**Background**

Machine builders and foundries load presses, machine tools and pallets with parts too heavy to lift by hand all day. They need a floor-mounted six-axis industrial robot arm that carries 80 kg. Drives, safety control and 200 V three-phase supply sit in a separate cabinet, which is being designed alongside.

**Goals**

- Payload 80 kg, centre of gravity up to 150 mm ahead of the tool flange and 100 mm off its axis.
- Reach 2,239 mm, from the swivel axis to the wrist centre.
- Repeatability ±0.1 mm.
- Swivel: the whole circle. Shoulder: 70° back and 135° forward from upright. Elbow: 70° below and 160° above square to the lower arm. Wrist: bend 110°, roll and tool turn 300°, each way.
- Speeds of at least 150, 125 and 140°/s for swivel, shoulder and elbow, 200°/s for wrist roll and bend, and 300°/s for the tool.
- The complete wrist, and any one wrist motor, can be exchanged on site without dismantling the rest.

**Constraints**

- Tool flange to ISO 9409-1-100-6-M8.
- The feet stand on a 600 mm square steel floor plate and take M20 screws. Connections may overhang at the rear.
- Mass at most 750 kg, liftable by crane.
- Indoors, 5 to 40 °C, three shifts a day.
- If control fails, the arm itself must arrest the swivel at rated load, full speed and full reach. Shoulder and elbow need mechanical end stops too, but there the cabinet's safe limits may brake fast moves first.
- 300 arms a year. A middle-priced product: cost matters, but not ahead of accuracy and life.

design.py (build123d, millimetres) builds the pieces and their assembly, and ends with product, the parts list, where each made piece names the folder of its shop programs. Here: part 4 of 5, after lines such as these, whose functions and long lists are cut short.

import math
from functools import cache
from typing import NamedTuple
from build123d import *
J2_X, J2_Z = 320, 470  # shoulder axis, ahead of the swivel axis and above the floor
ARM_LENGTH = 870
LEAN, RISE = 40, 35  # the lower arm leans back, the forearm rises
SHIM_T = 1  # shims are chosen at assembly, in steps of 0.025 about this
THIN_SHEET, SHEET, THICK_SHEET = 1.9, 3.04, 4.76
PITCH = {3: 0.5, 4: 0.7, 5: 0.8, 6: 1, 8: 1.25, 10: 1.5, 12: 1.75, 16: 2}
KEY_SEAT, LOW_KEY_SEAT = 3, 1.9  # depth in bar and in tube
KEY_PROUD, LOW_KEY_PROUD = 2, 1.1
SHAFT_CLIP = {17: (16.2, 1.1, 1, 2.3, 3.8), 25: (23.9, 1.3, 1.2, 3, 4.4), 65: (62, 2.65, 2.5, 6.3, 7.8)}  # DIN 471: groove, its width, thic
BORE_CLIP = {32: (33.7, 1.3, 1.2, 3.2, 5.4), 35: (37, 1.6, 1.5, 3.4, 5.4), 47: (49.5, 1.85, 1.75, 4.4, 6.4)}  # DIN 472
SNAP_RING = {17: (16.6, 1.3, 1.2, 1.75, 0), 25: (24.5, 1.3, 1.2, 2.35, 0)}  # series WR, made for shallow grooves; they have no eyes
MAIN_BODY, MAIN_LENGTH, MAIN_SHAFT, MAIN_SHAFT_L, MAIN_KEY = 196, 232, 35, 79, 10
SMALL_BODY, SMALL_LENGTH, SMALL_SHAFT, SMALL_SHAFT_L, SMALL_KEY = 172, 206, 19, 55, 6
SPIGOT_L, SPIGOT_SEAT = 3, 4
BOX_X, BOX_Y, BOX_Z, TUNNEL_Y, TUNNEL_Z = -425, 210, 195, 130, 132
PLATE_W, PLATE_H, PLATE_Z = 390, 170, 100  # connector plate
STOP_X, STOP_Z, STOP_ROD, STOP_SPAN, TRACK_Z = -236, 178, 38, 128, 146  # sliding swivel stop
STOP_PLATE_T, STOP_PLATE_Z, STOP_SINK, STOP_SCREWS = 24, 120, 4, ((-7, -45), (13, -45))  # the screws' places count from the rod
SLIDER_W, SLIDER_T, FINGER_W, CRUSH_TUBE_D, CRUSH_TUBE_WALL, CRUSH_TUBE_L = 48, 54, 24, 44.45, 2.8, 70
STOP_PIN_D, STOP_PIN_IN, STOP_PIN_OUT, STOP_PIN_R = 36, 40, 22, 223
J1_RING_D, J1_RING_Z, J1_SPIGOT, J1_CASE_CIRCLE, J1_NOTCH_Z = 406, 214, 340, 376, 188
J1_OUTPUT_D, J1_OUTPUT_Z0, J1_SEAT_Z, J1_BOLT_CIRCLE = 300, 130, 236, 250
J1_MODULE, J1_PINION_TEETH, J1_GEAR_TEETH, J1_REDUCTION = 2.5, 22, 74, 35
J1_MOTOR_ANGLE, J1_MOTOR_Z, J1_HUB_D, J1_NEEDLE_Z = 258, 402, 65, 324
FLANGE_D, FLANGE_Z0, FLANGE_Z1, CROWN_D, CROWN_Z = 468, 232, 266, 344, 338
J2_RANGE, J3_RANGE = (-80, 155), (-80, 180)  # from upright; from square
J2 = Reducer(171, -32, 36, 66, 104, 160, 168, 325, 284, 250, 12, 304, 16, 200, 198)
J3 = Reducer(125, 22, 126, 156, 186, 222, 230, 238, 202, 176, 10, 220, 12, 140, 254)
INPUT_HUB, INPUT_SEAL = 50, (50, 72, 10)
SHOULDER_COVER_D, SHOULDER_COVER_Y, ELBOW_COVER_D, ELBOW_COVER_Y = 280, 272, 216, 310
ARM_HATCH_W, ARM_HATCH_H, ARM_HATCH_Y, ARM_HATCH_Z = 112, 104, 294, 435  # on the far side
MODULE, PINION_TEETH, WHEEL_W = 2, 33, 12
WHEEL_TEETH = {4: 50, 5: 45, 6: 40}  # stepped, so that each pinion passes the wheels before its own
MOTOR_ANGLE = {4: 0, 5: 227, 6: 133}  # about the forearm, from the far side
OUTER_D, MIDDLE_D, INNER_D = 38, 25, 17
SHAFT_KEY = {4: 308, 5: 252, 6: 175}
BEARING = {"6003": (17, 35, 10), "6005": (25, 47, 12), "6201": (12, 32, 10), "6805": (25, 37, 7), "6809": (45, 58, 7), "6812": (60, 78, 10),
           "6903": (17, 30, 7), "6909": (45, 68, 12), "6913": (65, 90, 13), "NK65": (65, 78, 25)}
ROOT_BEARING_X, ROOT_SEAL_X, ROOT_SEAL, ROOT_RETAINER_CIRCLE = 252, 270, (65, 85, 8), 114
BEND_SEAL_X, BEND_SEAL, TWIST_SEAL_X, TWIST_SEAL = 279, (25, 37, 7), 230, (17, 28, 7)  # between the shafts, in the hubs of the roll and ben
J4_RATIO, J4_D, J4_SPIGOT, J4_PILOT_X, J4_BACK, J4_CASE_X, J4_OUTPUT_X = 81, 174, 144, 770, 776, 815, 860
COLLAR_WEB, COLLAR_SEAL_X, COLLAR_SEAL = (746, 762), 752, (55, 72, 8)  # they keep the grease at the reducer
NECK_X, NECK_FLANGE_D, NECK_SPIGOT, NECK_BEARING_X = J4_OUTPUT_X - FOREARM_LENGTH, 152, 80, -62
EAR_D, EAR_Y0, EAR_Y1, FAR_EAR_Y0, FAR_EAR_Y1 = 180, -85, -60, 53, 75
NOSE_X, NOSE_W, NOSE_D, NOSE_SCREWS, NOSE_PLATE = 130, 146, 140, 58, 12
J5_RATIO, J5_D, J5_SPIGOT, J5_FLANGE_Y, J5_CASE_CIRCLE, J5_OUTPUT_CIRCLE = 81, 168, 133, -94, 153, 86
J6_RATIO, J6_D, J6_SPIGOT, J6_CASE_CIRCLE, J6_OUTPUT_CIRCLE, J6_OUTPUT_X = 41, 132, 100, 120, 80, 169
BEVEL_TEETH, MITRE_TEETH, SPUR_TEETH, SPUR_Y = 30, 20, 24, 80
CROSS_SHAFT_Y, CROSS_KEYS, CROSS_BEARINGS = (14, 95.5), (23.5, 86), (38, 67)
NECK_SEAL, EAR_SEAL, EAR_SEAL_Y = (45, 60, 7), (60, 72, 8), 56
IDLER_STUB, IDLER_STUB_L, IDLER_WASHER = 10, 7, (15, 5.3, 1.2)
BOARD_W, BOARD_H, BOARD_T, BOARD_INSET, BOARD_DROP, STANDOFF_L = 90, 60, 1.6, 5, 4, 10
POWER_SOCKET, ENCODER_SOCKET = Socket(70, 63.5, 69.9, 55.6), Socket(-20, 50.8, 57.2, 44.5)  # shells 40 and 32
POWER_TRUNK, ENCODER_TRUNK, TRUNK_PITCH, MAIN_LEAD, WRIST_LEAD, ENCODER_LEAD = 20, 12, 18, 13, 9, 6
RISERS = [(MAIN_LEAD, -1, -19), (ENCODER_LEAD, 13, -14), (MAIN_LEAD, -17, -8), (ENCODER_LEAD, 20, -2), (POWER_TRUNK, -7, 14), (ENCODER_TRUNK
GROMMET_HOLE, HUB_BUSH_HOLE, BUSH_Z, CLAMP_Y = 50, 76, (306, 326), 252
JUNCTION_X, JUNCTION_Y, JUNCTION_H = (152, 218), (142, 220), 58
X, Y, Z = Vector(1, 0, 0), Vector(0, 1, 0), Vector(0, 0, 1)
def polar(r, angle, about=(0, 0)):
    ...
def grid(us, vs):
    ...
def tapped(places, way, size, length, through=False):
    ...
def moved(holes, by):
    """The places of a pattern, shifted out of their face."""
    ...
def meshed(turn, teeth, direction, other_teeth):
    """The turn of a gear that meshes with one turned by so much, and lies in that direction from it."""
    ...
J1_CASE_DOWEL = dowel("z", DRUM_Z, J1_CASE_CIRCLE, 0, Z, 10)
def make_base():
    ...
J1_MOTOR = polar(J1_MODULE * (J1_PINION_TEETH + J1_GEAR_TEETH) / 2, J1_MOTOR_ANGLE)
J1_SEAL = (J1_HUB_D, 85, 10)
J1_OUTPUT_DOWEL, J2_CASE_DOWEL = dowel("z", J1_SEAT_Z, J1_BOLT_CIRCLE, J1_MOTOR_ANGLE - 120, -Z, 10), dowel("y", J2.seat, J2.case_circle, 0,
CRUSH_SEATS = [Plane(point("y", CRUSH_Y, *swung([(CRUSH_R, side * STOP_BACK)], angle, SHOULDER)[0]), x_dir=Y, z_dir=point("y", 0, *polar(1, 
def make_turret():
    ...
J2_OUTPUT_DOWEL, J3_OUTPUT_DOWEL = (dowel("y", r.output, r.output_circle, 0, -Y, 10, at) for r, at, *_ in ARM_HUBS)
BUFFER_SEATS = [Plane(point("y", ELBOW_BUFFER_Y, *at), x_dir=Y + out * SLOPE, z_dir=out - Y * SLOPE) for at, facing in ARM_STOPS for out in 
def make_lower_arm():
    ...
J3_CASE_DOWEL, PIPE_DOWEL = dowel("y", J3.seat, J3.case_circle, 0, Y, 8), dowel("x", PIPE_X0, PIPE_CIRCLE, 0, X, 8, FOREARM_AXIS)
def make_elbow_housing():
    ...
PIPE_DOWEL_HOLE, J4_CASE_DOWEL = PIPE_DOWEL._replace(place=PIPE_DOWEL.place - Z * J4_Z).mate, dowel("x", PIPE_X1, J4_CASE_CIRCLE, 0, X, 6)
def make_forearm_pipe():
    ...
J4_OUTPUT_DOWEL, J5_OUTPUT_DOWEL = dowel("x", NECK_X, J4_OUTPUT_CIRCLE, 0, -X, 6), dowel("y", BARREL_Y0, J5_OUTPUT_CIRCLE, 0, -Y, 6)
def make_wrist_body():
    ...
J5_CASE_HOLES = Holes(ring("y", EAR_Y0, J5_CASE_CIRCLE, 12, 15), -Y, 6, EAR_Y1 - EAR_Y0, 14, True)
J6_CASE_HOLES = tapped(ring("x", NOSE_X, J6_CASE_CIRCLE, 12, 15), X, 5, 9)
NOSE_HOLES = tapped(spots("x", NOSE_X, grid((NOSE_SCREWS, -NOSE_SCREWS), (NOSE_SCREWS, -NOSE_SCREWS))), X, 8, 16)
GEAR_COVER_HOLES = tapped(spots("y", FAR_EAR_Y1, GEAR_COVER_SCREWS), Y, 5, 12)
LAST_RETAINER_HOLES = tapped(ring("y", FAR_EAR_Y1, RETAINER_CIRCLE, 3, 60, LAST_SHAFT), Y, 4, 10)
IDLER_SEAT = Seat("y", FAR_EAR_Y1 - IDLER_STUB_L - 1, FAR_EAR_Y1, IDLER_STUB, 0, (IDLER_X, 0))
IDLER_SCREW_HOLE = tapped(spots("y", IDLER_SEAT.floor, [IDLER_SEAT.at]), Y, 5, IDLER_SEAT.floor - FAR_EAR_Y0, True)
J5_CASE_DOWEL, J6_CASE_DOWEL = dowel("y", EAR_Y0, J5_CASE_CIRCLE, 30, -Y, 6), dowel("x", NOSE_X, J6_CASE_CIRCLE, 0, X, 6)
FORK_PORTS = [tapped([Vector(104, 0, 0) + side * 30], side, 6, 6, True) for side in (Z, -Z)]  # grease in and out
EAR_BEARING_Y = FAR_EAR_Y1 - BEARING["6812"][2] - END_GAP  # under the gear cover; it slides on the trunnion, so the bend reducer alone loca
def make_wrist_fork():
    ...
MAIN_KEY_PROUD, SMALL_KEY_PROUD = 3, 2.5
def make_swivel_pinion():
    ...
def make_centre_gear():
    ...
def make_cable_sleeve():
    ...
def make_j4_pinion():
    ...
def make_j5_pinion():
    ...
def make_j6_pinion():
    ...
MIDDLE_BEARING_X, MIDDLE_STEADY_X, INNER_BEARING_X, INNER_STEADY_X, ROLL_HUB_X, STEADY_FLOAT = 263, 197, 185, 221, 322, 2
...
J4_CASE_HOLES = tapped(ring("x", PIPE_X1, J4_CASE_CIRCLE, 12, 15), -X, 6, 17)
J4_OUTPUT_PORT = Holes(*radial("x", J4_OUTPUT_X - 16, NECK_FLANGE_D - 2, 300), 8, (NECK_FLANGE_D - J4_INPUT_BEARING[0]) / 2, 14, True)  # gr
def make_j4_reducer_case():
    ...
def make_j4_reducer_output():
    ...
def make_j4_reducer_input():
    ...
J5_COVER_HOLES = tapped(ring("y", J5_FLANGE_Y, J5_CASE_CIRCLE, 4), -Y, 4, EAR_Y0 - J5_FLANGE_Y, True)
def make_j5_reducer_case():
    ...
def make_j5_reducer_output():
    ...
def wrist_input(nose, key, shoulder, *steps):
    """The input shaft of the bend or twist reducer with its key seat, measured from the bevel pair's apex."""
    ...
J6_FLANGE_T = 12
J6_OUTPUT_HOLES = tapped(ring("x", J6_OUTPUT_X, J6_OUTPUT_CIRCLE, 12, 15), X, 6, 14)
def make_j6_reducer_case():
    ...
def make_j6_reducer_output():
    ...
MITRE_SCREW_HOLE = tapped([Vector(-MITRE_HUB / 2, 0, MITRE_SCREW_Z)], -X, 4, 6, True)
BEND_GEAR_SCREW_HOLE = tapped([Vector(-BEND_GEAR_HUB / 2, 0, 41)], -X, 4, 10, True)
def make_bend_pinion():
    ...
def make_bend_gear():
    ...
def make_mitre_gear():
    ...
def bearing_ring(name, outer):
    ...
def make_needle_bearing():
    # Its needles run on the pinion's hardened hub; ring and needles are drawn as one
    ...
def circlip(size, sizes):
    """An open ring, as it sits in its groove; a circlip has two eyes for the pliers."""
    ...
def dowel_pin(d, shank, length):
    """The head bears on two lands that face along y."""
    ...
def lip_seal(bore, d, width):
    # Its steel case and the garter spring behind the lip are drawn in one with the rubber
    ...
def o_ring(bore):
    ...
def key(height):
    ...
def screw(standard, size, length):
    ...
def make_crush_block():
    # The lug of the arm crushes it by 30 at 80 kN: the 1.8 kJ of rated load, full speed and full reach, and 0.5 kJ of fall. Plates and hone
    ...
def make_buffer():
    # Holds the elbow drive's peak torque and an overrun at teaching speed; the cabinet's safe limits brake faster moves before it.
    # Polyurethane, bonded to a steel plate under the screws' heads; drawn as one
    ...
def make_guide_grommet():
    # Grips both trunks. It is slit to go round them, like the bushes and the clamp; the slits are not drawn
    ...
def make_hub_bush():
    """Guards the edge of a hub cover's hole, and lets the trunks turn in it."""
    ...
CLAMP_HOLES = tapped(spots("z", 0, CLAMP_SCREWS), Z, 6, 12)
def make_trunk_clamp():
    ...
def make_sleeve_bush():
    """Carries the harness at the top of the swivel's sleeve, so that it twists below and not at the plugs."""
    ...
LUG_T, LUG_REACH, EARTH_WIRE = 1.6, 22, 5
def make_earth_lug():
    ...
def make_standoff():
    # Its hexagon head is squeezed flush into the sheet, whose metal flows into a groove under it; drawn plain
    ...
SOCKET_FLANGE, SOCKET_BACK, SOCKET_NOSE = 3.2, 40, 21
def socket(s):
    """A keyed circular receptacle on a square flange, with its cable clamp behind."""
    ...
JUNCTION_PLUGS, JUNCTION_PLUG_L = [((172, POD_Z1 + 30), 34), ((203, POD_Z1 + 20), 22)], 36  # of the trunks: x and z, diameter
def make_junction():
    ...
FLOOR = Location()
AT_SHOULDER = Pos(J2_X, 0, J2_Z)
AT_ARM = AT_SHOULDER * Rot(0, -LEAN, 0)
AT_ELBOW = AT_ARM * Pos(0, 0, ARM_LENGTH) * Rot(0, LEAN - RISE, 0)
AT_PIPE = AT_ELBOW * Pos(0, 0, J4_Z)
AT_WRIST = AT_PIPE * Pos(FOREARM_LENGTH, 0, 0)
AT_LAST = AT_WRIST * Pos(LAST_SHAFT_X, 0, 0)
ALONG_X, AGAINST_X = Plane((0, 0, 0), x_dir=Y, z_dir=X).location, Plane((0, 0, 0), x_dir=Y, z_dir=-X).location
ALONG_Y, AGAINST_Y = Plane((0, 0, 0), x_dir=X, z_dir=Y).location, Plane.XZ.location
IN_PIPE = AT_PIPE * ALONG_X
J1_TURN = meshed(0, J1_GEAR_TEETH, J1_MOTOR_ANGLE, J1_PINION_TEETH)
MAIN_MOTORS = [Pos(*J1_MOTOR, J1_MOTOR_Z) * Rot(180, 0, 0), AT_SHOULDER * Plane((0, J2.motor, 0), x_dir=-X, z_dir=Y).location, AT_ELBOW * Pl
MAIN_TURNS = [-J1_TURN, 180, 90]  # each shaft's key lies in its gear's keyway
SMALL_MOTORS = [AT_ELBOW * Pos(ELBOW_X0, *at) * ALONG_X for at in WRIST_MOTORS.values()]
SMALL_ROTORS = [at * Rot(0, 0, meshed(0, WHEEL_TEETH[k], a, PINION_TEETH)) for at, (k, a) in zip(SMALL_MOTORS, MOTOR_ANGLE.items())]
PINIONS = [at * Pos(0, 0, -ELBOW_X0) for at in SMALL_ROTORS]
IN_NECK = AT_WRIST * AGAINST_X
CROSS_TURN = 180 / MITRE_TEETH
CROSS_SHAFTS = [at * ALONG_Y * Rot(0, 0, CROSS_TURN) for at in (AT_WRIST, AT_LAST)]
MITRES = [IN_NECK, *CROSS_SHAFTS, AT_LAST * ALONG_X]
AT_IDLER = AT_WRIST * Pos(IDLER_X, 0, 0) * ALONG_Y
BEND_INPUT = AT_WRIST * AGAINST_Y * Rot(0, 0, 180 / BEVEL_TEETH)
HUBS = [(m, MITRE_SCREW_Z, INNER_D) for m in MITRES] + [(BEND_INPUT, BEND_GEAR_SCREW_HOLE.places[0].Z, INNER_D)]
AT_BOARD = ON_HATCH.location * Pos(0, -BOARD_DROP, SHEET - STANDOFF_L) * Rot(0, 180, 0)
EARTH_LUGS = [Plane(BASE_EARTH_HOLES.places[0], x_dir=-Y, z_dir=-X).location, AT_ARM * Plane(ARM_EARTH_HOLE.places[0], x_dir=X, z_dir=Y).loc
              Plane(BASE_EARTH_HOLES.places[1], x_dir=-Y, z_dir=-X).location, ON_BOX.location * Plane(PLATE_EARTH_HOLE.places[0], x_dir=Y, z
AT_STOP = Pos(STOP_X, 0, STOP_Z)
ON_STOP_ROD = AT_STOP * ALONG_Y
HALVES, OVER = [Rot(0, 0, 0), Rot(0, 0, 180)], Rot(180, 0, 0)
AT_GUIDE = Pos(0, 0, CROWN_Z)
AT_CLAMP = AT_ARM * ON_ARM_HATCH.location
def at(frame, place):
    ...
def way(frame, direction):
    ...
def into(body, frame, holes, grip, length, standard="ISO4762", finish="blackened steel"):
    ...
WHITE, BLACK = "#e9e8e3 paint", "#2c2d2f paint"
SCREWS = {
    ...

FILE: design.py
    "J5 case screw": into("fork", AT_WRIST, J5_CASE_HOLES, EAR_Y0 - J5_FLANGE_Y, 20, finish=WHITE),
    "Round cover screw": into("fork", AT_WRIST, J5_COVER_HOLES, COVER_FLANGE, 10, "ISO7380", WHITE),
    "Fork plug": into("fork", AT_WRIST, FORK_PORTS[0], 0, 6, "ISO4026", WHITE),
    "Fork lower plug": into("fork", AT_WRIST, FORK_PORTS[1], 0, 6, "ISO4026", WHITE),
    "Fork retainer screw": into("fork", AT_WRIST, LAST_RETAINER_HOLES, THIN_SHEET, 10, "ISO7380"),
    "Idler screw": into("fork", AT_WRIST, IDLER_SCREW_HOLE, IDLER_WASHER_Y + IDLER_WASHER[2] - IDLER_SEAT.floor, 35, "ISO7380"),
    "Gear cover screw": into("fork", AT_WRIST, GEAR_COVER_HOLES, GEAR_COVER_SCREW_HOLES.depth - GEAR_COVER_SCREW_HOLES.sink[1], 30, finish=WHITE),
    "Gear cover plug": into("fork", AT_WRIST * ALONG_Y, GEAR_COVER_PORTS[0], 0, 6, "ISO4026", WHITE),
    "Gear cover outlet plug": into("fork", AT_WRIST * ALONG_Y, GEAR_COVER_PORTS[1], 0, 6, "ISO4026", WHITE),
    "J6 case screw": into("fork", AT_WRIST, J6_CASE_HOLES, J6_FLANGE_T, 20),
    "Nose screw": into("fork", AT_WRIST, NOSE_HOLES, NOSE_PLATE, 25),
    "Tool flange screw": into("flange", AT_WRIST, J6_OUTPUT_HOLES, TOOL_FLANGE_HOLES.depth - TOOL_FLANGE_HOLES.sink[1], 20),
}


DOWELS = {  # the piece that it is pressed into, and that piece's frame
    "J1 case dowel": (J1_CASE_DOWEL, "Base", FLOOR), "J1 output dowel": (J1_OUTPUT_DOWEL, "Turret", FLOOR), "J2 case dowel": (J2_CASE_DOWEL, "Turret", FLOOR),
    "J2 output dowel": (J2_OUTPUT_DOWEL, "Lower arm", AT_ARM), "J3 output dowel": (J3_OUTPUT_DOWEL, "Lower arm", AT_ARM),
    "J3 case dowel": (J3_CASE_DOWEL, "Elbow housing", AT_ELBOW), "Pipe dowel": (PIPE_DOWEL, "Elbow housing", AT_ELBOW), "J4 case dowel": (J4_CASE_DOWEL, "Forearm pipe", AT_PIPE),
    "J4 output dowel": (J4_OUTPUT_DOWEL, "Wrist body", AT_WRIST), "J5 output dowel": (J5_OUTPUT_DOWEL, "Wrist body", AT_WRIST),
    "J5 case dowel": (J5_CASE_DOWEL, "Wrist fork", AT_WRIST), "J6 case dowel": (J6_CASE_DOWEL, "Wrist fork", AT_WRIST), "Tool flange dowel": (TOOL_DOWEL, "Tool flange", AT_WRIST * ALONG_X),
}


def pinned(name):
    pin, _, frame = DOWELS[name]
    return frame * Plane(pin.place - pin.way * pin.length / 2, x_dir=pin.outward, z_dir=pin.way).location * dowel_pin(pin.d, pin.shank, pin.length)


def clipped(frame, groove):
    return frame * Pos(0, 0, groove.face) * Rot(90 - 90 * groove.way, 0, 0) * circlip(groove.size, groove.sizes)


def screws(name):
    s = SCREWS[name]
    return [s.frame * Plane(p, z_dir=s.holes.way).location * screw(s.standard, s.size, s.length) for p in moved(s.holes, s.grip)]


def placed(piece, *places):
    return [place * piece for place in places]


def keyed(frame, d, seat, station):
    return frame * Pos(d / 2 - seat, 0, station)


if __name__ == "__main__":
    small_bearings = [IN_PIPE * Pos(0, 0, INNER_BEARING_X), IN_NECK * Pos(0, 0, MITRE_BACK + SHIM_T)]
    cross_bearings = [shaft * Pos(0, 0, y) for shaft in CROSS_SHAFTS for y in CROSS_BEARINGS]
    root_bearing, middle_bearing = IN_PIPE * Pos(0, 0, ROOT_BEARING_X), IN_PIPE * Pos(0, 0, MIDDLE_BEARING_X)
    middle_steady, inner_steady = IN_PIPE * Pos(0, 0, MIDDLE_STEADY_X), IN_PIPE * Pos(0, 0, INNER_STEADY_X)
    neck_bearings = [AT_WRIST * ALONG_X * Pos(0, 0, x) for x in (NECK_BEARING_X, -REAR_BEARING - BEARING["6909"][2])]
    coupling_bearing, ear_bearing = IN_NECK * Pos(0, 0, BEND_HUB_END), AT_WRIST * ALONG_Y * Pos(0, 0, EAR_BEARING_Y)
    idler_bearing = AT_IDLER * Pos(0, 0, IDLER_BEARING_Y)
    wrist_keys = [*grid(CROSS_SHAFTS, CROSS_KEYS), (BEND_INPUT, BEND_GEAR_KEY), (MITRES[3], CROSS_KEYS[0])]
    ring_sunk = O_RING_GROOVE - O_RING_CORD / 2
    assembly = Compound(children=[
        make_base(),  # Base-1
        ON_BOX.location * make_connector_plate(),  # Connector plate-1
        ON_BOX.location * Pos(POWER_SOCKET.y, 0, THICK_SHEET) * socket(POWER_SOCKET),  # Power socket-1
        ON_BOX.location * Pos(ENCODER_SOCKET.y, 0, THICK_SHEET) * socket(ENCODER_SOCKET),  # Encoder socket-1
        *placed(make_earth_lug(), *EARTH_LUGS),  # Earth lug
        *placed(make_standoff(), *[AT_BOARD * Pos(u, v, -STANDOFF_L) for u, v in BOARD_HOLES]),  # Standoff
        AT_BOARD * make_backup_board(),  # Backup board-1
        ON_HATCH.location * make_side_cover(),  # Side cover-1
        *placed(make_stop_plate(), *[AT_STOP * Pos(0, y, 0) * AGAINST_Y for y in (-STOP_SPAN, STOP_SPAN + STOP_PLATE_T)]),  # Stop plate
        ON_STOP_ROD * make_stop_rod(),  # Stop rod-1
        *placed(make_crush_tube(), *[ON_STOP_ROD * Pos(0, 0, y) for y in (-STOP_SPAN, STOP_SPAN - CRUSH_TUBE_L)]),  # Crush tube
        AT_STOP * ALONG_X * make_stop_slider(),  # Stop slider-1
        make_j1_reducer_case(),  # J1 reducer case-1
        make_j1_reducer_output(),  # J1 reducer output-1
        make_j1_reducer_input(),  # J1 reducer input-1
        make_centre_gear(),  # Centre gear-1
        Pos(0, 0, J1_SEAT_Z - ring_sunk) * o_ring(O_RINGS["J1"]),  # J1 O-ring-1
        Pos(0, 0, J1_OUTPUT_Z0 + 2) * lip_seal(*J1_SLEEVE_SEAL),  # Sleeve seal-1
        make_turret(),  # Turret-1
        Pos(STOP_PIN_R, 0, FLANGE_Z0) * make_stop_pin(),  # Stop pin-1
        *placed(make_crush_block(), *[seat.location for seat in CRUSH_SEATS]),  # Crush block
        make_cable_sleeve(),  # Cable sleeve-1
        make_sleeve_bush(),  # Sleeve bush-1
        Pos(*J1_MOTOR, J1_NEEDLE_Z) * make_needle_bearing(),  # Needle bearing-1
        MAIN_MOTORS[0] * Pos(0, 0, SPIGOT_SEAT + 2) * lip_seal(*J1_SEAL),  # Pinion seal-1
        *placed(lip_seal(*INPUT_SEAL), *[m * Pos(0, 0, SPIGOT_SEAT + 2) for m in MAIN_MOTORS[1:]]),  # Input seal
        *placed(make_main_motor(), *MAIN_MOTORS),  # Main motor
        *placed(annulus(*MAIN_INSIDE["stator"]), *MAIN_MOTORS),  # Main stator
        *placed(annulus(*MAIN_INSIDE["brake"]), *MAIN_MOTORS),  # Main brake
        *placed(annulus(*MAIN_INSIDE["encoder"]), *MAIN_MOTORS),  # Main encoder
        *placed(rotor(MAIN_INSIDE, MAIN_SHAFT, MAIN_SHAFT_L, MAIN_KEY, MAIN_KEY_PROUD, [MAIN_ROTOR_HOLE]), *[m * Rot(0, 0, turn) for m, turn in zip(MAIN_MOTORS, MAIN_TURNS)]),  # Main rotor
        Pos(*J1_MOTOR) * Rot(0, 0, J1_TURN) * make_swivel_pinion(),  # Swivel pinion-1
        AT_GUIDE * make_harness_guide(),  # Harness guide-1
        AT_GUIDE * Pos(0, GUIDE_Y1, GUIDE_EYE_Z) * ALONG_Y * make_guide_grommet(),  # Guide grommet-1
        AT_SHOULDER * reducer_case(J2, J2_CASE_DOWEL),  # J2 reducer case-1
        AT_SHOULDER * ALONG_Y * Pos(0, 0, J2.seat - CASE_RING_SET) * o_ring(CASE_RINGS["J2 case"]),  # J2 case O-ring-1
        AT_ARM * reducer_output(J2, J2_OUTPUT_DOWEL, O_RINGS["J2"]),  # J2 reducer output-1
        AT_SHOULDER * reducer_input(J2),  # J2 reducer input-1
        AT_ARM * ALONG_Y * Pos(0, 0, J2.output - ring_sunk) * o_ring(O_RINGS["J2"]),  # J2 O-ring-1
        AT_ARM * make_lower_arm(),  # Lower arm-1
        *placed(make_shoulder_cover(), *[AT_ARM * ON_SHOULDER.location * half for half in HALVES]),  # Shoulder cover
        *placed(make_elbow_cover(), *[AT_ARM * ON_ELBOW_HUB.location * half for half in HALVES]),  # Elbow cover
        AT_CLAMP * make_arm_hatch(),  # Arm hatch-1
        AT_CLAMP * make_trunk_clamp(),  # Trunk clamp-1
        *placed(make_buffer(), *[AT_ARM * seat.location for seat in BUFFER_SEATS]),  # Buffer
        *placed(make_hub_bush(), *[AT_ARM * on.location for on in (ON_SHOULDER, ON_ELBOW_HUB)]),  # Hub bush
        AT_ELBOW * reducer_case(J3, J3_CASE_DOWEL),  # J3 reducer case-1
        AT_ELBOW * ALONG_Y * Pos(0, 0, J3.seat - CASE_RING_SET) * o_ring(CASE_RINGS["J3 case"]),  # J3 case O-ring-1
        AT_ARM * Pos(0, 0, ARM_LENGTH) * reducer_output(J3, J3_OUTPUT_DOWEL, O_RINGS["J3"]),  # J3 reducer output-1
        AT_ELBOW * Rot(0, 180, 0) * reducer_input(J3),  # J3 reducer input-1
        AT_ELBOW * ALONG_Y * Pos(0, 0, J3.output - ring_sunk) * o_ring(O_RINGS["J3"]),  # J3 O-ring-1
        AT_ELBOW * make_elbow_housing(),  # Elbow housing-1
        AT_ELBOW * ON_PANEL.location * make_elbow_panel(),  # Elbow panel-1
        AT_ELBOW * make_junction(),  # Junction-1
        *placed(make_wrist_motor(), *SMALL_MOTORS),  # Wrist motor
        *placed(annulus(*SMALL_INSIDE["stator"]), *SMALL_MOTORS),  # Wrist stator
        *placed(annulus(*SMALL_INSIDE["brake"]), *SMALL_MOTORS),  # Wrist brake
        *placed(annulus(*SMALL_INSIDE["encoder"]), *SMALL_MOTORS),  # Wrist encoder
        *placed(rotor(SMALL_INSIDE, SMALL_SHAFT, SMALL_SHAFT_L, SMALL_KEY, SMALL_KEY_PROUD, [SMALL_ROTOR_HOLE]), *SMALL_ROTORS),  # Wrist rotor
        PINIONS[0] * make_j4_pinion(),  # J4 pinion-1
        PINIONS[1] * make_j5_pinion(),  # J5 pinion-1
        PINIONS[2] * make_j6_pinion(),  # J6 pinion-1
        AT_PIPE * make_forearm_pipe(),  # Forearm pipe-1
        IN_PIPE * Pos(0, 0, ROOT_SEAL_END) * OVER * lip_seal(*ROOT_SEAL),  # Root seal-1
        IN_PIPE * Pos(0, 0, BEND_SEAL_END) * OVER * lip_seal(*BEND_SEAL),  # Bend seal-1
        *placed(lip_seal(*TWIST_SEAL), IN_PIPE * Pos(0, 0, TWIST_SEAL_END) * OVER, IN_NECK * Pos(0, 0, COUPLING_SEAL_END) * OVER),  # Twist seal
        IN_NECK * Pos(0, 0, NECK_SEAL_END) * OVER * lip_seal(*NECK_SEAL),  # Neck seal-1
        AT_WRIST * ALONG_Y * Pos(0, 0, EAR_SEAL_Y) * lip_seal(*EAR_SEAL),  # Ear seal-1
        IN_PIPE * Pos(0, 0, COLLAR_SEAL_X) * lip_seal(*COLLAR_SEAL),  # Collar seal-1
        IN_PIPE * Pos(0, 0, ROOT_BEARING_X - SHEET) * make_root_retainer(),  # Root retainer-1
        IN_PIPE * make_roll_wheel(),  # Roll wheel-1
        IN_PIPE * make_bend_wheel(),  # Bend wheel-1
        IN_PIPE * make_twist_wheel(),  # Twist wheel-1
        IN_PIPE * make_roll_shaft(),  # Roll shaft-1
        IN_PIPE * make_bend_shaft(),  # Bend shaft-1
        IN_PIPE * make_twist_shaft(),  # Twist shaft-1
        IN_NECK * make_bend_coupling(),  # Bend coupling-1
        IN_NECK * make_twist_coupling(),  # Twist coupling-1
        *placed(key(LOW_KEY_SEAT + LOW_KEY_PROUD), *[keyed(IN_PIPE, SHAFT_D[k], LOW_KEY_SEAT, x) for k, x in SHAFT_KEY.items()], keyed(IN_NECK, BEARING["6909"][0], LOW_KEY_SEAT, BEND_HUB_KEY)),  # Low key
        *placed(key(KEY_SEAT + KEY_PROUD), keyed(IN_NECK, INNER_D, KEY_SEAT, CROSS_KEYS[0]), *[keyed(shaft, INNER_D, KEY_SEAT, y) for shaft, y in wrist_keys]),  # Key
        *placed(annulus(SHIM_D, INNER_D + 0.1, 0, SHIM_T), *[m * Pos(0, 0, MITRE_BACK) for m in MITRES], BEND_INPUT * Pos(0, 0, BEND_GEAR_BACK)),  # Shim
        *placed(annulus(BEARING["6903"][1] - 0.1, 25, 0, SHIM_T), *[shaft * Pos(0, 0, FAR_EAR_Y1 - SHIM_T) for shaft in CROSS_SHAFTS]),  # Float shim
        IN_NECK * Pos(0, 0, NECK_SHIM_Z) * annulus(BEARING["6909"][1] - 0.1, 55, 0, SHIM_T),  # Neck shim-1

        *placed(annulus(SHIM_D, INNER_D + 0.1, 0, SPACER_RING_T), *[shaft * Pos(0, 0, y) for shaft in CROSS_SHAFTS for y in (MITRE_BACK + SHIM_T, SPUR_HUB_Y - SPACER_RING_T)]),  # Spacer ring
        clipped(IN_PIPE, WHEEL_GROOVES[4][0]),  # Circlip 65-1
        clipped(IN_PIPE, WHEEL_GROOVES[4][1]),  # Circlip 47-1
        clipped(IN_PIPE, WHEEL_GROOVES[5][0]),  # Circlip 35-1
        clipped(AT_IDLER, IDLER_GROOVE),  # Circlip 32-1
        clipped(IN_NECK, TWIST_COUPLING_GROOVE),  # Circlip 25-1
        *[clipped(shaft, CROSS_SHAFT_GROOVE) for shaft in CROSS_SHAFTS],  # Circlip 17
        clipped(IN_PIPE, SHAFT_GROOVES[5][0]),  # Snap ring 25-1
        *[clipped(IN_PIPE, groove) for groove in SHAFT_GROOVES[6]],  # Snap ring 17
        root_bearing * bearing_ring("6913", True),  # Bearing 6913 outer-1
        root_bearing * bearing_ring("6913", False),  # Bearing 6913 inner-1
        middle_bearing * bearing_ring("6005", True),  # Bearing 6005 outer-1
        middle_bearing * bearing_ring("6005", False),  # Bearing 6005 inner-1
        middle_steady * bearing_ring("6809", True),  # Bearing 6809 outer-1
        middle_steady * bearing_ring("6809", False),  # Bearing 6809 inner-1
        *placed(bearing_ring("6003", True), *small_bearings),  # Bearing 6003 outer
        *placed(bearing_ring("6003", False), *small_bearings),  # Bearing 6003 inner
        coupling_bearing * bearing_ring("6805", True),  # Bearing 6805 outer-1
        coupling_bearing * bearing_ring("6805", False),  # Bearing 6805 inner-1
        *placed(bearing_ring("6909", True), *neck_bearings),  # Bearing 6909 outer
        *placed(bearing_ring("6909", False), *neck_bearings),  # Bearing 6909 inner
        *placed(bearing_ring("6903", True), *cross_bearings, inner_steady),  # Bearing 6903 outer
        *placed(bearing_ring("6903", False), *cross_bearings, inner_steady),  # Bearing 6903 inner
        ear_bearing * bearing_ring("6812", True),  # Bearing 6812 outer-1
        ear_bearing * bearing_ring("6812", False),  # Bearing 6812 inner-1
        idler_bearing * bearing_ring("6201", True),  # Bearing 6201 outer-1
        idler_bearing * bearing_ring("6201", False),  # Bearing 6201 inner-1
        AT_PIPE * make_j4_reducer_case(),  # J4 reducer case-1
        AT_PIPE * make_j4_reducer_output(),  # J4 reducer output-1
        IN_PIPE * make_j4_reducer_input(),  # J4 reducer input-1
        IN_PIPE * Pos(0, 0, J4_OUTPUT_X - ring_sunk) * o_ring(O_RINGS["J4"]),  # J4 O-ring-1
        AT_WRIST * make_wrist_body(),  # Wrist body-1
        *placed(make_neck_spacer(), *[ring_at * Pos(0, 0, -NECK_SPACER_L - shim) for ring_at, shim in zip(neck_bearings, (0, SHIM_T))]),  # Neck spacer
        neck_bearings[1] * Pos(0, 0, sum(NECK_RING_GROOVE) / 2 - NECK_SPACER_L - SHIM_T) * o_ring(NECK_RING),  # Neck O-ring-1
        IN_NECK * make_bend_pinion(),  # Bend pinion-1
        BEND_INPUT * make_bend_gear(),  # Bend gear-1
        *placed(make_mitre_gear(), *MITRES),  # Mitre gear
        *placed(screw("ISO4026", 4, 5), *[m * Plane((-bore / 2 - 5, 0, z), z_dir=-X).location for m, z, bore in HUBS]),  # Hub screw
        AT_WRIST * ALONG_Y * make_trunnion(),  # Trunnion-1
        *placed(make_cross_shaft(), *CROSS_SHAFTS),  # Cross shaft
        *placed(make_bearing_retainer(), *[frame * ALONG_Y * Pos(0, 0, FAR_EAR_Y1) for frame in (AT_WRIST, AT_LAST)]),  # Bearing retainer
        *placed(make_spur_gear(), *CROSS_SHAFTS),  # Spur gear
        AT_IDLER * make_idler_pin(),  # Idler pin-1
        AT_IDLER * Pos(0, 0, IDLER_WASHER_Y) * annulus(*IDLER_WASHER[:2], 0, IDLER_WASHER[2]),  # Idler washer-1
        AT_IDLER * Rot(0, 0, meshed(CROSS_TURN, SPUR_TEETH, 0, SPUR_TEETH)) * make_idler(),  # Idler-1
        AT_WRIST * make_wrist_fork(),  # Wrist fork-1
        AT_WRIST * ALONG_Y * make_gear_cover(),  # Gear cover-1
        AT_WRIST * make_j5_reducer_case(),  # J5 reducer case-1
        AT_WRIST * make_j5_reducer_output(),  # J5 reducer output-1
        BEND_INPUT * wrist_input(23, BEND_GEAR_KEY, BEND_GEAR_BACK + SHIM_T, (24, 114)),  # J5 reducer input-1
        AT_WRIST * AGAINST_Y * make_round_cover(),  # Round cover-1
        AT_WRIST * make_j6_reducer_case(),  # J6 reducer case-1
        AT_WRIST * make_j6_reducer_output(),  # J6 reducer output-1
        AT_LAST * ALONG_X * wrist_input(14, CROSS_KEYS[0], MITRE_BACK + SHIM_T, (24, 34.6), (34, 38.4), (24, 64)),  # J6 reducer input-1
        AT_WRIST * ALONG_X * make_nose(),  # Nose-1
        AT_WRIST * ALONG_X * make_tool_flange(),  # Tool flange-1
        pinned("J1 case dowel"),  # J1 case dowel-1
        pinned("J1 output dowel"),  # J1 output dowel-1
        pinned("J2 case dowel"),  # J2 case dowel-1
        pinned("J2 output dowel"),  # J2 output dowel-1
        pinned("J3 output dowel"),  # J3 output dowel-1
        pinned("J3 case dowel"),  # J3 case dowel-1
        pinned("Pipe dowel"),  # Pipe dowel-1
        pinned("J4 case dowel"),  # J4 case dowel-1
        pinned("J4 output dowel"),  # J4 output dowel-1
        pinned("J5 output dowel"),  # J5 output dowel-1
        pinned("J5 case dowel"),  # J5 case dowel-1
        pinned("J6 case dowel"),  # J6 case dowel-1
        pinned("Tool flange dowel"),  # Tool flange dowel-1
        *screws("J1 case screw"),  # J1 case screw
        *screws("Connector plate screw"),  # Connector plate screw
        *screws("Side cover screw"),  # Side cover screw
        *screws("Socket screw"),  # Socket screw
        *screws("Base earth screw"),  # Base earth screw
        *screws("Plate earth screw"),  # Plate earth screw
        *screws("Near stop rod screw"),  # Near stop rod screw
        *screws("Far stop rod screw"),  # Far stop rod screw
        *screws("Near stop plate screw"),  # Near stop plate screw
        *screws("Far stop plate screw"),  # Far stop plate screw
        *screws("Board screw"),  # Board screw
        *screws("Centre gear screw"),  # Centre gear screw
        *screws("Turret screw"),  # Turret screw
        *screws("J1 motor screw"),  # J1 motor screw
        *screws("J1 pinion screw"),  # J1 pinion screw
        *screws("J2 case screw"),  # J2 case screw
        *screws("J2 motor screw"),  # J2 motor screw
        *screws("J2 input screw"),  # J2 input screw
        *screws("J1 plug"),  # J1 plug
        *screws("J1 case plug"),  # J1 case plug
        *screws("J2 plug"),  # J2 plug
        *screws("Guide screw"),  # Guide screw
        *screws("J2 output screw"),  # J2 output screw
        *screws("J3 output screw"),  # J3 output screw
        *screws("Arm earth screw"),  # Arm earth screw
        *screws("Shoulder plug"),  # Shoulder plug
        *screws("Elbow plug"),  # Elbow plug
        *screws("Shoulder cover screw"),  # Shoulder cover screw
        *screws("Elbow cover screw"),  # Elbow cover screw
        *screws("Arm hatch screw"),  # Arm hatch screw
        *screws("Clamp screw"),  # Clamp screw
        *screws("J2 front buffer screw"),  # J2 front buffer screw
        *screws("J2 rear buffer screw"),  # J2 rear buffer screw
        *screws("J3 front buffer screw"),  # J3 front buffer screw
        *screws("J3 rear buffer screw"),  # J3 rear buffer screw
        *screws("J3 case screw"),  # J3 case screw
        *screws("J3 motor screw"),  # J3 motor screw
        *screws("J3 input screw"),  # J3 input screw
        *screws("J3 plug"),  # J3 plug
        *screws("Gear room plug"),  # Gear room plug
        *screws("Gear room top plug"),  # Gear room top plug
        *screws("Wrist motor screw"),  # Wrist motor screw
        *screws("Panel screw"),  # Panel screw
        *screws("J4 pinion screw"),  # J4 pinion screw
        *screws("J5 pinion screw"),  # J5 pinion screw
        *screws("J6 pinion screw"),  # J6 pinion screw
        *screws("Junction screw"),  # Junction screw
        *screws("Root retainer screw"),  # Root retainer screw
        *screws("Collar plug"),  # Collar plug
        *screws("J4 output plug"),  # J4 output plug
        *screws("Pipe screw"),  # Pipe screw
        *screws("J4 case screw"),  # J4 case screw
        *screws("J4 output screw"),  # J4 output screw
        *screws("J5 output screw"),  # J5 output screw
        *screws("Trunnion screw"),  # Trunnion screw
        *screws("Trunnion retainer screw"),  # Trunnion retainer screw
        *screws("Wrist plug"),  # Wrist plug
        *screws("Wrist lower plug"),  # Wrist lower plug
        *screws("J5 case screw"),  # J5 case screw
        *screws("Round cover screw"),  # Round cover screw
        *screws("Fork plug"),  # Fork plug
        *screws("Fork lower plug"),  # Fork lower plug
        *screws("Fork retainer screw"),  # Fork retainer screw
        *screws("Idler screw"),  # Idler screw
        *screws("Gear cover screw"),  # Gear cover screw
        *screws("Gear cover plug"),  # Gear cover plug
        *screws("Gear cover outlet plug"),  # Gear cover outlet plug
        *screws("J6 case screw"),  # J6 case screw
        *screws("Nose screw"),  # Nose screw
        *screws("Tool flange screw"),  # Tool flange screw
    ])

    def every(*names):
        """All copies of these screws; any other name stands for itself, or for its only copy."""
        return [c for n in names for c in ([f"{n}-{k + 1}" for k in range(len(SCREWS[n].holes.places))] if n in SCREWS else [n if n[-1].isdigit() and "-" in n[-3:] else n + "-1"])]

    def threads(holes):
        return [{"male": False, "d": holes.d, "pitch": PITCH[holes.d], "from": list(p), "to": list(p - holes.way * holes.thread)} for p in holes.places]

    def made(name, material, finish):
        return {name: {"folder": name.lower().replace(" ", "_"), "material": material, "finish": finish}}

    def unit(name, parts):
        """The parts of one bought unit: piece -> (grams, finish, its tapped holes)."""
        return {piece: {"bought": name, "grams": grams, "material": "steel", "finish": finish, **({"threads": threads(holes[0])} if holes else {})} for piece, (grams, finish, *holes) in parts.items()}

    def small(name, grams, material, finish):
        return {"bought": name, "grams": grams, "material": material, "finish": finish}

    def clip(d, kind, table):
        _, _, thickness, ring_w, _ = table[d]
        return {**small(f"{kind} {d} x {thickness:g}", round(d * thickness * ring_w / 50, 1), "spring steel", "blackened steel"), "flexible": True}

    GEAR_STEEL, SHEET_STEEL = "alloy steel 42CrMo4", "steel DC01"
    pieces = {
        **made("Base", "cast iron", WHITE), **made("Turret", "ductile iron", WHITE), **made("Lower arm", "ductile iron", WHITE),
        **{k: v for n in ("Elbow housing", "Forearm pipe", "Wrist body", "Wrist fork") for k, v in made(n, "aluminium A356", WHITE).items()},
        **{k: v for n in ("Round cover", "Gear cover") for k, v in made(n, "aluminium 6061-T6", WHITE).items()},
        **{k: v for n in ("Swivel pinion", "Centre gear", "J4 pinion", "J5 pinion", "J6 pinion", "Roll wheel", "Bend wheel", "Twist wheel", "Spur gear", "Idler") for k, v in made(n, GEAR_STEEL, "steel").items()},
        **{k: v for n in ("Roll shaft", "Bend shaft", "Twist shaft", "Bend coupling", "Twist coupling", "Cross shaft", "Idler pin") for k, v in made(n, "alloy steel 42CrMo4", "steel").items()},
        **{k: v for n in ("Stop rod", "Stop pin", "Stop slider") for k, v in made(n, "alloy steel 42CrMo4", "blackened steel").items()},
        **made("Stop plate", "alloy steel 42CrMo4", WHITE), **made("Crush tube", "mild steel S235", "blackened steel"),
        **{k: v for n in ("Side cover", "Arm hatch", "Shoulder cover", "Elbow cover") for k, v in made(n, SHEET_STEEL, WHITE).items()},
        **{k: v for n in ("Connector plate", "Harness guide") for k, v in made(n, "structural steel S355", WHITE).items()},
        **{k: v for n in ("Nose", "Tool flange", "Trunnion") for k, v in made(n, "steel C45", "blackened steel").items()},
        **made("Elbow panel", SHEET_STEEL, BLACK), **made("Bearing retainer", SHEET_STEEL, "zinc steel"), **made("Root retainer", SHEET_STEEL, "zinc steel"),
        **made("Cable sleeve", "structural steel S355", "blackened steel"),
        **made("Neck spacer", "aluminium 6061-T6", "aluminium"), **made("Backup board", "FR4", "green plastic"),
        **unit("AC servo motor 6 kW 200 V, 28.6 N m, peak 72 N m, 4000 rpm at most, 180 flange, with shaft seal, 24 V brake, absolute encoder and winding thermistor",
               {"Main motor": (7500, BLACK), "Main stator": (9000, "copper"), "Main brake": (3400, "steel"), "Main encoder": (150, "green plastic"), "Main rotor": (6500, "steel", MAIN_ROTOR_HOLE)}),
        **unit("AC servo motor 1.5 kW 200 V, 4.8 N m, peak 14.3 N m, 5000 rpm at most, 100 flange, with shaft seal, 24 V brake, absolute encoder and winding thermistor",
               {"Wrist motor": (1900, BLACK), "Wrist stator": (2200, "copper"), "Wrist brake": (850, "steel"), "Wrist encoder": (90, "green plastic"), "Wrist rotor": (1400, "steel", SMALL_ROTOR_HOLE)}),
        **unit("hollow cycloidal reducer 35:1, 1960 N m", {"J1 reducer case": (26000, WHITE, J1_CASE_PORT), "J1 reducer output": (33000, "steel"), "J1 reducer input": (3000, "steel", J1_INPUT_HOLES)}),
        **unit("cycloidal reducer 171:1, 4900 N m", {"J2 reducer case": (17000, "steel"), "J2 reducer output": (40000, "steel", output_holes(J2)), "J2 reducer input": (1800, "steel")}),
        **unit("cycloidal reducer 125:1, 1600 N m", {"J3 reducer case": (7000, "steel"), "J3 reducer output": (15000, "steel", output_holes(J3)), "J3 reducer input": (1700, "steel")}),
        **unit("hollow cycloidal reducer 81:1, 412 N m, sealed at the output end",
               {"J4 reducer case": (2000, WHITE, J4_CASE_HOLES), "J4 reducer output": (6200, WHITE, J4_OUTPUT_PORT), "J4 reducer input": (1100, "steel")}),
        **unit("cycloidal reducer 81:1, 412 N m", {"J5 reducer case": (2300, WHITE, J5_COVER_HOLES), "J5 reducer output": (3200, "steel"), "J5 reducer input": (250, "steel")}),
        **unit("cycloidal reducer 41:1, 245 N m", {"J6 reducer case": (1100, "blackened steel"), "J6 reducer output": (1700, "blackened steel", J6_OUTPUT_HOLES), "J6 reducer input": (140, "steel")}),
        "Needle bearing": small("needle roller bearing NK 65/25, 65 x 78 x 25", 220, "steel", "steel"),
        **{f"Bearing {n} {side}": small("open ball bearing {} C3, {} x {} x {}".format(n, *BEARING[n]), round(share * grams, 1), "steel", "steel")
           for n, grams in (("6003", 39), ("6005", 80), ("6201", 37), ("6805", 22), ("6809", 40), ("6812", 104), ("6903", 17), ("6909", 130), ("6913", 210))
           for side, share in (("inner", 0.35), ("outer", 0.65))},
        "Bend pinion": small("mitre gear, module 2, 30 teeth, hardened, with keyed bearing hub", 430, "steel", "steel"),
        "Bend gear": {**small("mitre gear, module 2, 30 teeth, hardened, bore 17", 220, "steel", "steel"), "threads": threads(BEND_GEAR_SCREW_HOLE)},
        "Mitre gear": {**small("mitre gear, module 2, 20 teeth, hardened, bore 17", 70, "steel", "steel"), "threads": threads(MITRE_SCREW_HOLE)}, "Hub screw": {"bought": "ISO4026 M4x5"},
        "Shim": small("shim ring 17 x 21 x 1", 1, "steel", "steel"), "Spacer ring": small("spacer ring 17 x 21 x 5", 5, "steel", "steel"),
        "Float shim": small("shim ring 25 x 30 x 1", 2, "steel", "steel"), "Neck shim": small("shim ring 55 x 68 x 1", 10, "steel", "steel"),
        "Idler washer": small("large washer ISO 7093 for M5, 5.3 x 15 x 1.2", 1.5, "steel", "zinc steel"),
        "Key": small("parallel key DIN 6885 A 5 x 5 x 14", 3, "steel", "steel"), "Low key": small("parallel key DIN 6885-3 A 5 x 3 x 14", 2, "steel", "steel"),
        **{n: small("lip seal NBR {} x {} x {}".format(*size), 35, "rubber NBR", "black rubber") for n, size in (("Sleeve seal", J1_SLEEVE_SEAL), ("Ear seal", EAR_SEAL))},
        **{n: small("lip seal FKM {} x {} x {}".format(*size), grams, "rubber FKM", "black rubber") for n, size, grams in (
            ("Pinion seal", J1_SEAL, 35), ("Input seal", INPUT_SEAL, 35), ("Collar seal", COLLAR_SEAL, 35),
            ("Root seal", ROOT_SEAL, 35), ("Bend seal", BEND_SEAL, 8), ("Twist seal", TWIST_SEAL, 6), ("Neck seal", NECK_SEAL, 18))},
        **{f"{n} O-ring": {"bought": f"ORING {bore}x{O_RING_CORD}"} for n, bore in (O_RINGS | CASE_RINGS | {"Neck": NECK_RING}).items()},
        **{f"Circlip {d}": clip(d, f"circlip DIN {din}", table) for din, table in ((471, SHAFT_CLIP), (472, BORE_CLIP)) for d in table},
        **{f"Snap ring {d}": clip(d, "snap ring WR", SNAP_RING) for d in SNAP_RING},
        **{n: small(f"diamond locating pin, hardened and ground, head {pin.d} d9, shank {pin.shank} r6, {pin.length} long", round(pin.d * pin.shank * pin.length / 200, 1), "steel", "steel") for n, (pin, _, _) in DOWELS.items()},
        "Buffer": small("polyurethane stop buffer 60 x 30 x 16 on a steel plate", 70, "TPU", "#e9e8e3 plastic"),
        "Crush block": small("aluminium honeycomb crush element 44 x 44 x 48 between steel plates, 80 kN over 30 mm", 150, "aluminium", WHITE),
        "Guide grommet": small("slit rubber grommet and cable grip for a 50 hole in 5 sheet, cables of 20 and 12", 25, "rubber NBR", "black rubber"),
        "Hub bush": small("slit open grommet for a 76 hole in 3 sheet", 18, "TPU", "black rubber"),
        "Trunk clamp": {**small("split cable clamp for 20 and 12, with two M6 inserts", 110, "PA6", "black plastic"), "threads": threads(CLAMP_HOLES)},
        "Sleeve bush": small("slit rubber bush and cable grip for a 60 bore, six cables", 60, "rubber NBR", "black rubber"),
        "Earth lug": small("ring terminal M6 for 6 mm2, with toothed washer", 4, "copper", "zinc steel"),
        "Standoff": {**small("blind self-clinching standoff M3 x 10", 1, "steel", WHITE), "threads": threads(tapped([Z * STANDOFF_L], Z, 3, STANDOFF_THREAD))},
        "Power socket": small("keyed circular receptacle MS3100 40-9 with cable clamp, 47 poles of 13, 23 and 46 A, 500 V", 380, "aluminium", "aluminium"),
        "Encoder socket": small("keyed circular receptacle MS3100 32-7 with cable clamp, 35 poles of 13 A", 230, "aluminium", "aluminium"),
        "Junction": small("potted harness breakout IP67 in an aluminium shell, 600 V, with two keyed trunk plugs and moulded-on leads and plugs for four motors", 620, "aluminium", "black plastic"),
        **{n: {"bought": f"{s.standard} M{s.size}x{s.length}", "finish": s.finish} for n, s in SCREWS.items()},
    }

    def motor(size, k):
        return [f"{size} {part}-{k}" for part in ("motor", "stator", "brake", "encoder")]

    def bearing(name, k=1):
        return [f"Bearing {name} outer-{k}", f"Bearing {name} inner-{k}"]

    def reducer(k):
        return [f"J{k} reducer {part}" for part in ("case", "output", "input")]

    members = {
        "base": ["Base"],
        "j1 stop": ["Stop slider"],
        "turret": ["Turret", "Stop pin", "J1 reducer output", "J1 O-ring", "Sleeve seal", "Cable sleeve", "Sleeve bush", "Needle bearing", "Pinion seal", "Input seal-1", "J2 reducer case", "J2 case O-ring",
                   "Crush block-1", "Crush block-2", "Harness guide", "Guide grommet", *motor("Main", 1), *motor("Main", 2)],
        "j1 gear": ["J1 reducer input", "Centre gear"],
        "j1 motor": ["Main rotor-1", "Swivel pinion"],
        "j2 motor": ["Main rotor-2", "J2 reducer input"],
        "arm": ["Lower arm", "J2 reducer output", "J3 reducer output", "J2 O-ring", "J3 O-ring", "Arm hatch", "Trunk clamp", "Earth lug-2",
                *[f"{name}-{k}" for name in ("Shoulder cover", "Elbow cover", "Hub bush", "Buffer") for k in (1, 2)]],
        "elbow": ["Elbow housing", "J3 reducer case", "J3 case O-ring", "Input seal-2", "Elbow panel", "Junction", "Forearm pipe", "Root seal", "Collar seal", "Root retainer", "Bearing 6913 outer", "J4 reducer case",
                  *motor("Main", 3), *motor("Wrist", 1), *motor("Wrist", 2), *motor("Wrist", 3)],
        "j3 motor": ["Main rotor-3", "J3 reducer input"],
        **{f"j{k} motor": [f"Wrist rotor-{k - 3}", f"J{k} pinion"] for k in MOTOR_ANGLE},
        "j4 shaft": ["Roll shaft", "Roll wheel", "J4 reducer input", "Low key-1", "Bearing 6913 inner", "Bearing 6005 outer", "Bearing 6809 outer", "Bend seal", "Circlip 65", "Circlip 47"],
        "wrist": ["Wrist body", "J4 reducer output", "J4 O-ring", "Neck spacer-1", "Neck spacer-2", "Bearing 6909 outer-1", "Bearing 6909 outer-2", "J5 reducer output", "Trunnion", "Bearing 6812 inner",
                  "Bearing 6903 outer-1", "Bearing 6903 outer-2", "Bearing retainer-1", "Float shim-1", "Neck shim", "Neck seal", "Neck O-ring"],
        "j5 shaft": ["Bend shaft", "Bend wheel", "Bend coupling", "Bend pinion", "Low key-2", "Low key-4", "Bearing 6005 inner", "Bearing 6909 inner-1", "Bearing 6909 inner-2",
                     "Bearing 6003 outer-1", "Bearing 6003 outer-2", "Bearing 6805 outer", "Bearing 6809 inner", "Bearing 6903 outer-5", "Twist seal-1", "Twist seal-2", "Circlip 35", "Snap ring 25"],
        "j5 input": ["J5 reducer input", "Bend gear", "Hub screw-5", "Shim-5", "Key-6"],
        "fork": ["Wrist fork", "J5 reducer case", "Round cover", "Bearing 6812 outer", "Bearing 6903 outer-3", "Bearing 6903 outer-4", "Bearing retainer-2", "Idler pin", "Bearing 6201 inner", "Idler washer",
                 "Float shim-2", "Ear seal", "Gear cover", "J6 reducer case", "Nose"],
        "j6 shaft": ["Twist shaft", "Twist wheel", "Twist coupling", "Mitre gear-1", "Hub screw-1", "Low key-3", "Key-1", "Shim-1", "Bearing 6003 inner-1", "Bearing 6003 inner-2", "Bearing 6805 inner",
                     "Bearing 6903 inner-5", "Snap ring 17-1", "Snap ring 17-2", "Circlip 25"],
        **{body: [f"Cross shaft-{k}", f"Mitre gear-{k + 1}", f"Hub screw-{k + 1}", f"Shim-{k + 1}", f"Spur gear-{k}", f"Circlip 17-{k}", f"Key-{2 * k}", f"Key-{2 * k + 1}",
                  *[f"{name}-{copy}" for name in ("Spacer ring", "Bearing 6903 inner") for copy in (2 * k - 1, 2 * k)]] for k, body in ((1, "cross shaft"), (2, "last shaft"))},
        "idler": ["Idler", "Bearing 6201 outer", "Circlip 32"],
        "j6 input": ["J6 reducer input", "Mitre gear-4", "Hub screw-4", "Shim-4", "Key-7"],
        "flange": ["Tool flange", "J6 reducer output"],
    }
    bodies = {body: every(*names, *[n for n, s in SCREWS.items() if s.body == body], *[n for n, (_, host, _) in DOWELS.items() if host in names]) for body, names in members.items()}

    # The gears inside the wrist and on the motors are no press fits: each has a key, and a screw or circlip that holds it on its shoulder.
    pressed = {
        "Side cover": [f"Standoff-{k}" for k in (1, 2, 3, 4)],
        "Turret": ["Stop pin", "Pinion seal", "Input seal-1"], "Cable sleeve": ["Sleeve bush"], "J1 reducer output": ["Sleeve seal"], "Elbow housing": ["Input seal-2"],
        "Forearm pipe": ["Root seal", "Collar seal"], "Roll wheel": ["Roll shaft", "Bearing 6913 inner", "Bend seal"],
        "Bend shaft": ["Bend wheel", "Bearing 6005 inner"], "Bend wheel": ["Bearing 6809 inner", "Twist seal-1"], "Twist shaft": ["Twist wheel", "Bearing 6003 inner-1", "Bearing 6903 inner-5"],
        "Bend pinion": ["Bend coupling", "Bearing 6909 inner-1"], "Bend coupling": ["Bearing 6909 inner-2", "Twist seal-2"], "Twist coupling": ["Bearing 6003 inner-2", "Bearing 6805 inner"],
        "Neck spacer-2": ["Neck seal"], "Wrist fork": ["Bearing 6812 outer", "Ear seal"], "Idler": ["Bearing 6201 outer"],
        "Cross shaft-1": ["Bearing 6903 inner-1", "Bearing 6903 inner-2"], "Cross shaft-2": ["Bearing 6903 inner-3", "Bearing 6903 inner-4"],
    }
    snapped = {
        "Guide grommet": "Harness guide", "Circlip 65": "Roll wheel", "Circlip 47": "Roll wheel", "Circlip 35": "Bend wheel", "Circlip 32": "Idler",
        "Snap ring 25": "Bend shaft", "Snap ring 17-1": "Twist shaft", "Snap ring 17-2": "Twist shaft", "Circlip 25": "Twist coupling", "Circlip 17-1": "Cross shaft-1", "Circlip 17-2": "Cross shaft-2",
    }
    joins = [[*every(a, b), "press"] for a, others in pressed.items() for b in others] + [[*every(host, n), "press"] for n, (_, host, _) in DOWELS.items()]
    joins += [[*every(*pair), "snap"] for pair in snapped.items()]
    joins += [[f"Hub bush-{k}", f"{cover}-{half}", "snap"] for k, cover in enumerate(("Shoulder cover", "Elbow cover"), 1) for half in (1, 2)]
    joins += [[f"Crush tube-{k}", f"Stop plate-{k}", "glue"] for k in (1, 2)]  # only so that they don't wander on the rod
    joins += [[*every(n, "Turret"), "glue"] for n in ("Cable sleeve", "Needle bearing")]  # retaining compound in milled seats; round the sleeve it seals the gear room too

    def hinge(name, on, moves, frame, axis, span=None):
        return {"name": name, "type": "hinge", "on": on, "moves": moves, "at": at(frame, Vector()), "axis": way(frame, axis), **({"range": list(span)} if span else {})}

    def spindle(body, on, frame, axis):
        return hinge(body, on, body, frame, axis)

    SLIDE = STOP_SPAN - CRUSH_TUBE_L - SLIDER_W / 2
    joints = [
        hinge("j1", "base", "turret", Pos(0, 0, J1_RING_Z), Z, (-180, 180)),
        hinge("j2", "turret", "arm", AT_SHOULDER * Pos(0, J2.flange, 0), Y, (J2_RANGE[0] + LEAN, J2_RANGE[1] + LEAN)),
        hinge("j3", "arm", "elbow", AT_ELBOW * Pos(0, J3.flange, 0), -Y, (J3_RANGE[0] + LEAN - RISE, J3_RANGE[1] + LEAN - RISE)),
        hinge("j4", "elbow", "wrist", AT_PIPE * Pos(J4_CASE_X, 0, 0), X, (-360, 360)),
        hinge("j5", "wrist", "fork", AT_WRIST, Y, (-125, 125)),
        hinge("j6", "fork", "flange", AT_WRIST * Pos(J6_OUTPUT_X, 0, 0), X, (-360, 360)),
        {"name": "j1 stop", "type": "slide", "on": "base", "moves": "j1 stop", "at": [STOP_X, 0, STOP_Z], "axis": [0, 1, 0], "range": [-SLIDE, SLIDE]},
        spindle("j1 gear", "turret", Pos(0, 0, J1_RING_Z), Z), spindle("j1 motor", "turret", MAIN_MOTORS[0], -Z),
        spindle("j2 motor", "turret", MAIN_MOTORS[1], Z), spindle("j3 motor", "elbow", MAIN_MOTORS[2], Z),
        *[spindle(f"j{k} motor", "elbow", frame, Z) for k, frame in zip(MOTOR_ANGLE, SMALL_MOTORS)],
        spindle("j4 shaft", "elbow", root_bearing, Z), spindle("j5 shaft", "wrist", neck_bearings[0], Z), spindle("j6 shaft", "wrist", small_bearings[1], -Z),
        spindle("j5 input", "wrist", AT_WRIST * Pos(0, EAR_Y0, 0), Y), spindle("cross shaft", "wrist", cross_bearings[0], Z), spindle("idler", "fork", idler_bearing, Z),
        spindle("last shaft", "fork", cross_bearings[2], Z), spindle("j6 input", "fork", AT_WRIST * Pos(NOSE_X, 0, 0), X),
    ]

    def geared(follows, drive, ratio, *between):
        return {"follows": follows, "drive": drive, "ratio": ratio, "between": every(*between)}

    def reduced(follows, k, ratio, against="output"):
        return {**geared(follows, f"j{k}", ratio, f"J{k} reducer input", f"J{k} reducer {against}"), "unit": True}

    def first_stage(k, wheel_name):
        return geared(f"j{k} motor", f"j{k} shaft", -WHEEL_TEETH[k] / PINION_TEETH, f"J{k} pinion", wheel_name)

    # The wrist is a differential: the j5 and j6 motors also turn with j4, and the cross shaft with j5. A couple has one driver, so these shares are left out
    couples = [
        reduced("j1 gear", 1, J1_REDUCTION), geared("j1 motor", "j1 gear", -J1_GEAR_TEETH / J1_PINION_TEETH, "Swivel pinion", "Centre gear"),
        reduced("j2 motor", 2, J2.ratio), reduced("j3 motor", 3, J3.ratio),
        reduced("j4 shaft", 4, J4_RATIO), first_stage(4, "Roll wheel"),
        reduced("j5 input", 5, -J5_RATIO, "case"), geared("j5 shaft", "j5 input", -1, "Bend pinion", "Bend gear"), first_stage(5, "Bend wheel"),
        reduced("j6 input", 6, J6_RATIO), geared("last shaft", "j6 input", -1, "Mitre gear-3", "Mitre gear-4"), geared("idler", "last shaft", -1, "Idler", "Spur gear-2"),
        geared("cross shaft", "idler", -1, "Spur gear-1", "Idler"), geared("j6 shaft", "cross shaft", 1, "Mitre gear-1", "Mitre gear-2"), first_stage(6, "Twist wheel"),
    ]

    def drive(k, rated, peak, speed, **more):
        size, copy = ("Main", k) if k < 4 else ("Wrist", k - 3)
        return {"joint": f"j{k}", "by": [f"{size} motor-{copy}", f"{size} rotor-{copy}"], "rated": rated, "peak": peak, "speed": speed, "brake": True, **more}

    # The j6 motor turns with j4 as well as with j5; "with" names one joint
    drives = [drive(1, 1960, 4900, 170), drive(2, 4150, 10400, 140), drive(3, 1600, 4000, 160),
              drive(4, 400, 1000, 230), drive(5, 400, 1000, 230, **{"with": "j4"}), drive(6, 200, 600, 350, **{"with": "j5"})]

    # Rails, all from the cabinet through the two sockets; the six drives with their overload trips, the breaker, the contactors and the stop buttons that cut them are in the cabinet.
    #   200 V three-phase from each drive: J1, J2, J3 (70 A peak) on 4 mm2 and two poles a phase; J4, J5, J6 (27 A peak) on 1.5 mm2.
    #     Each drive trips at the current of its rated torque: J1 19 A, J2 28 A, J3 15 A, the wrist's 7 to 9 A.
    #   24 V from each drive's brake output: J1, J2, J3 1.3 A; J4, J5, J6 0.8 A; a pair in the motor's power lead.
    #   5 V, 0.15 A from each drive's encoder input, with a serial pair that also reports the winding's temperature; in the motor's encoder lead.
    #   3.6 V, 0.3 mA from the fused cell on the backup board to the encoder socket, and on a pair in each encoder lead.
    #   Earth: from the power socket to a lug in the base, by a core of each power lead to its motor's frame, to the junction's shell and so to turret and elbow, and by a wire from there, tied to the power trunk, to a lug in the lower arm.
    #     A strap from a second screw in the base earths the connector plate, and through it the sockets' shells. Each lug has its own screw and a toothed washer; the lands under lugs and sockets are left bare.
    # The harness is made up and tested on the connector plate, and drawn in with its plugs first, one lead after another: through the base and the sleeve, and the trunks on through the lower arm.
    # J1 and J2 have their own leads. J3 to J6 share a power and an encoder trunk as far as the junction on the elbow; the wrist needs no wires.
    # The harness is gripped only at the sockets, the sleeve bush, the guide, the middle of the lower arm and the junction, and is laid untwisted at the middle of each range.
    # That leaves each joint 0.85 m or more to twist, and stays under the 180 degrees a metre of torsion cable.
    # Each lead is a bundle of thin-walled cores made for torsion, drawn as one round cable
    def cable(d, *runs, finish="black rubber"):
        """Runs of (body, frame, station, ...), each station a point and the cable's heading there."""
        return {"d": d, "finish": finish, "through": [[body, at(frame, Vector(p)), way(frame, Vector(heading).normalized())] for body, frame, *stations in runs for p, heading in stations]}

    def behind(s, dy, dz):
        return BOX_X - THICK_SHEET + SOCKET_BACK, s.y + dy, PLATE_Z + dz

    def riser(k, s, dy, *runs):
        """From a socket once round the base's drum, and up the sleeve. The cables lie side by side as in the sleeve bush."""
        d, x, y = RISERS[k]
        loop = [(Vector(u, v, SLACK_Z - y) - Vector(*polar(x, heading + 90)), polar(1, heading)) for u, v, heading in SLACK]
        return cable(d, ("base", FLOOR, (behind(s, dy - x, -y), X), *loop, ((x, y, SLACK_Z + SLACK_R), Z)), ("turret", FLOOR, ((x, y, BUSH_Z[0] - 6), Z), ((x, y, BUSH_Z[1] + 4), Z)), *runs)

    def plugged(body, frame, plug, d):
        return body, frame, (plug + Z * (d / 2 + 25), -Z), (plug + Z * d / 2, -Z)

    def over_the_elbow(x, plug_x, plug_z):
        """Out of the elbow's hub, and in a loop to the junction."""
        return [("arm", AT_ARM, ((x, ELBOW_COVER_Y + 25, ARM_LENGTH - 8), Y)),
                ("elbow", AT_ELBOW, ((84, 420 - 1.3 * x, 116), (2, 0, 3)), ((plug_x, JUNCTION_Y[1] + JUNCTION_PLUG_L + 30, plug_z), -Y), ((plug_x, JUNCTION_Y[1] + JUNCTION_PLUG_L, plug_z), -Y))]

    def trunk(k, x, plug):
        """Round the shoulder and the elbow on their axes, and through the lower arm between them."""
        eye, side = CROWN_Z + GUIDE_EYE_Z, RISERS[k][1]
        return [("turret", FLOOR, ((side, 84, eye), Y), ((side, GUIDE_Y1 + 10, eye), Y), ((J2_X / 2, 430 - side, (eye + J2_Z) / 2), (J2_X, 0, J2_Z - eye))),
                ("arm", AT_ARM, ((x, SHOULDER_COVER_Y + 12, 0), -Y), ((x, 222, 62), Z), ((x, 222, 140), Z), ((x, CLAMP_Y, ARM_HATCH_Z - 15), Z), ((x, CLAMP_Y, ARM_HATCH_Z + 15), Z),
                 ((x, 273, 740), Z), ((x, 273, ARM_LENGTH - 70), Z)), *over_the_elbow(x, *plug[0])]

    def from_junction(y, z, *stations):
        return "elbow", AT_ELBOW, ((JUNCTION_X[0], y, z), -X), *stations

    def wrist_lead(k, power, *start):
        return cable(WRIST_LEAD if power else ENCODER_LEAD, from_junction(*start), ("elbow", SMALL_MOTORS[k - 4], (SMALL_PLUGS[not power][0], -Z)))

    def earth(body, lug, *runs):
        return cable(EARTH_WIRE, (body, lug, ((LUG_REACH, 0, EARTH_WIRE / 2 + 1), X)), *runs, finish="green plastic")

    POWER, SIGNAL = (MAIN_PLUG, MAIN_PLUG_D), (MAIN_ENCODER_PLUG, MAIN_ENCODER_PLUG_D)
    SLACK_Z, SLACK_R = 52, 66
    SLACK = [(-200, 52, 20), (0, 2 * SLACK_R, 0), (2 * SLACK_R, 0, -90), (2 * SLACK_R, -SLACK_R, -90), (SLACK_R, -2 * SLACK_R, 180), (0, -SLACK_R, 90)]  # x, y, heading
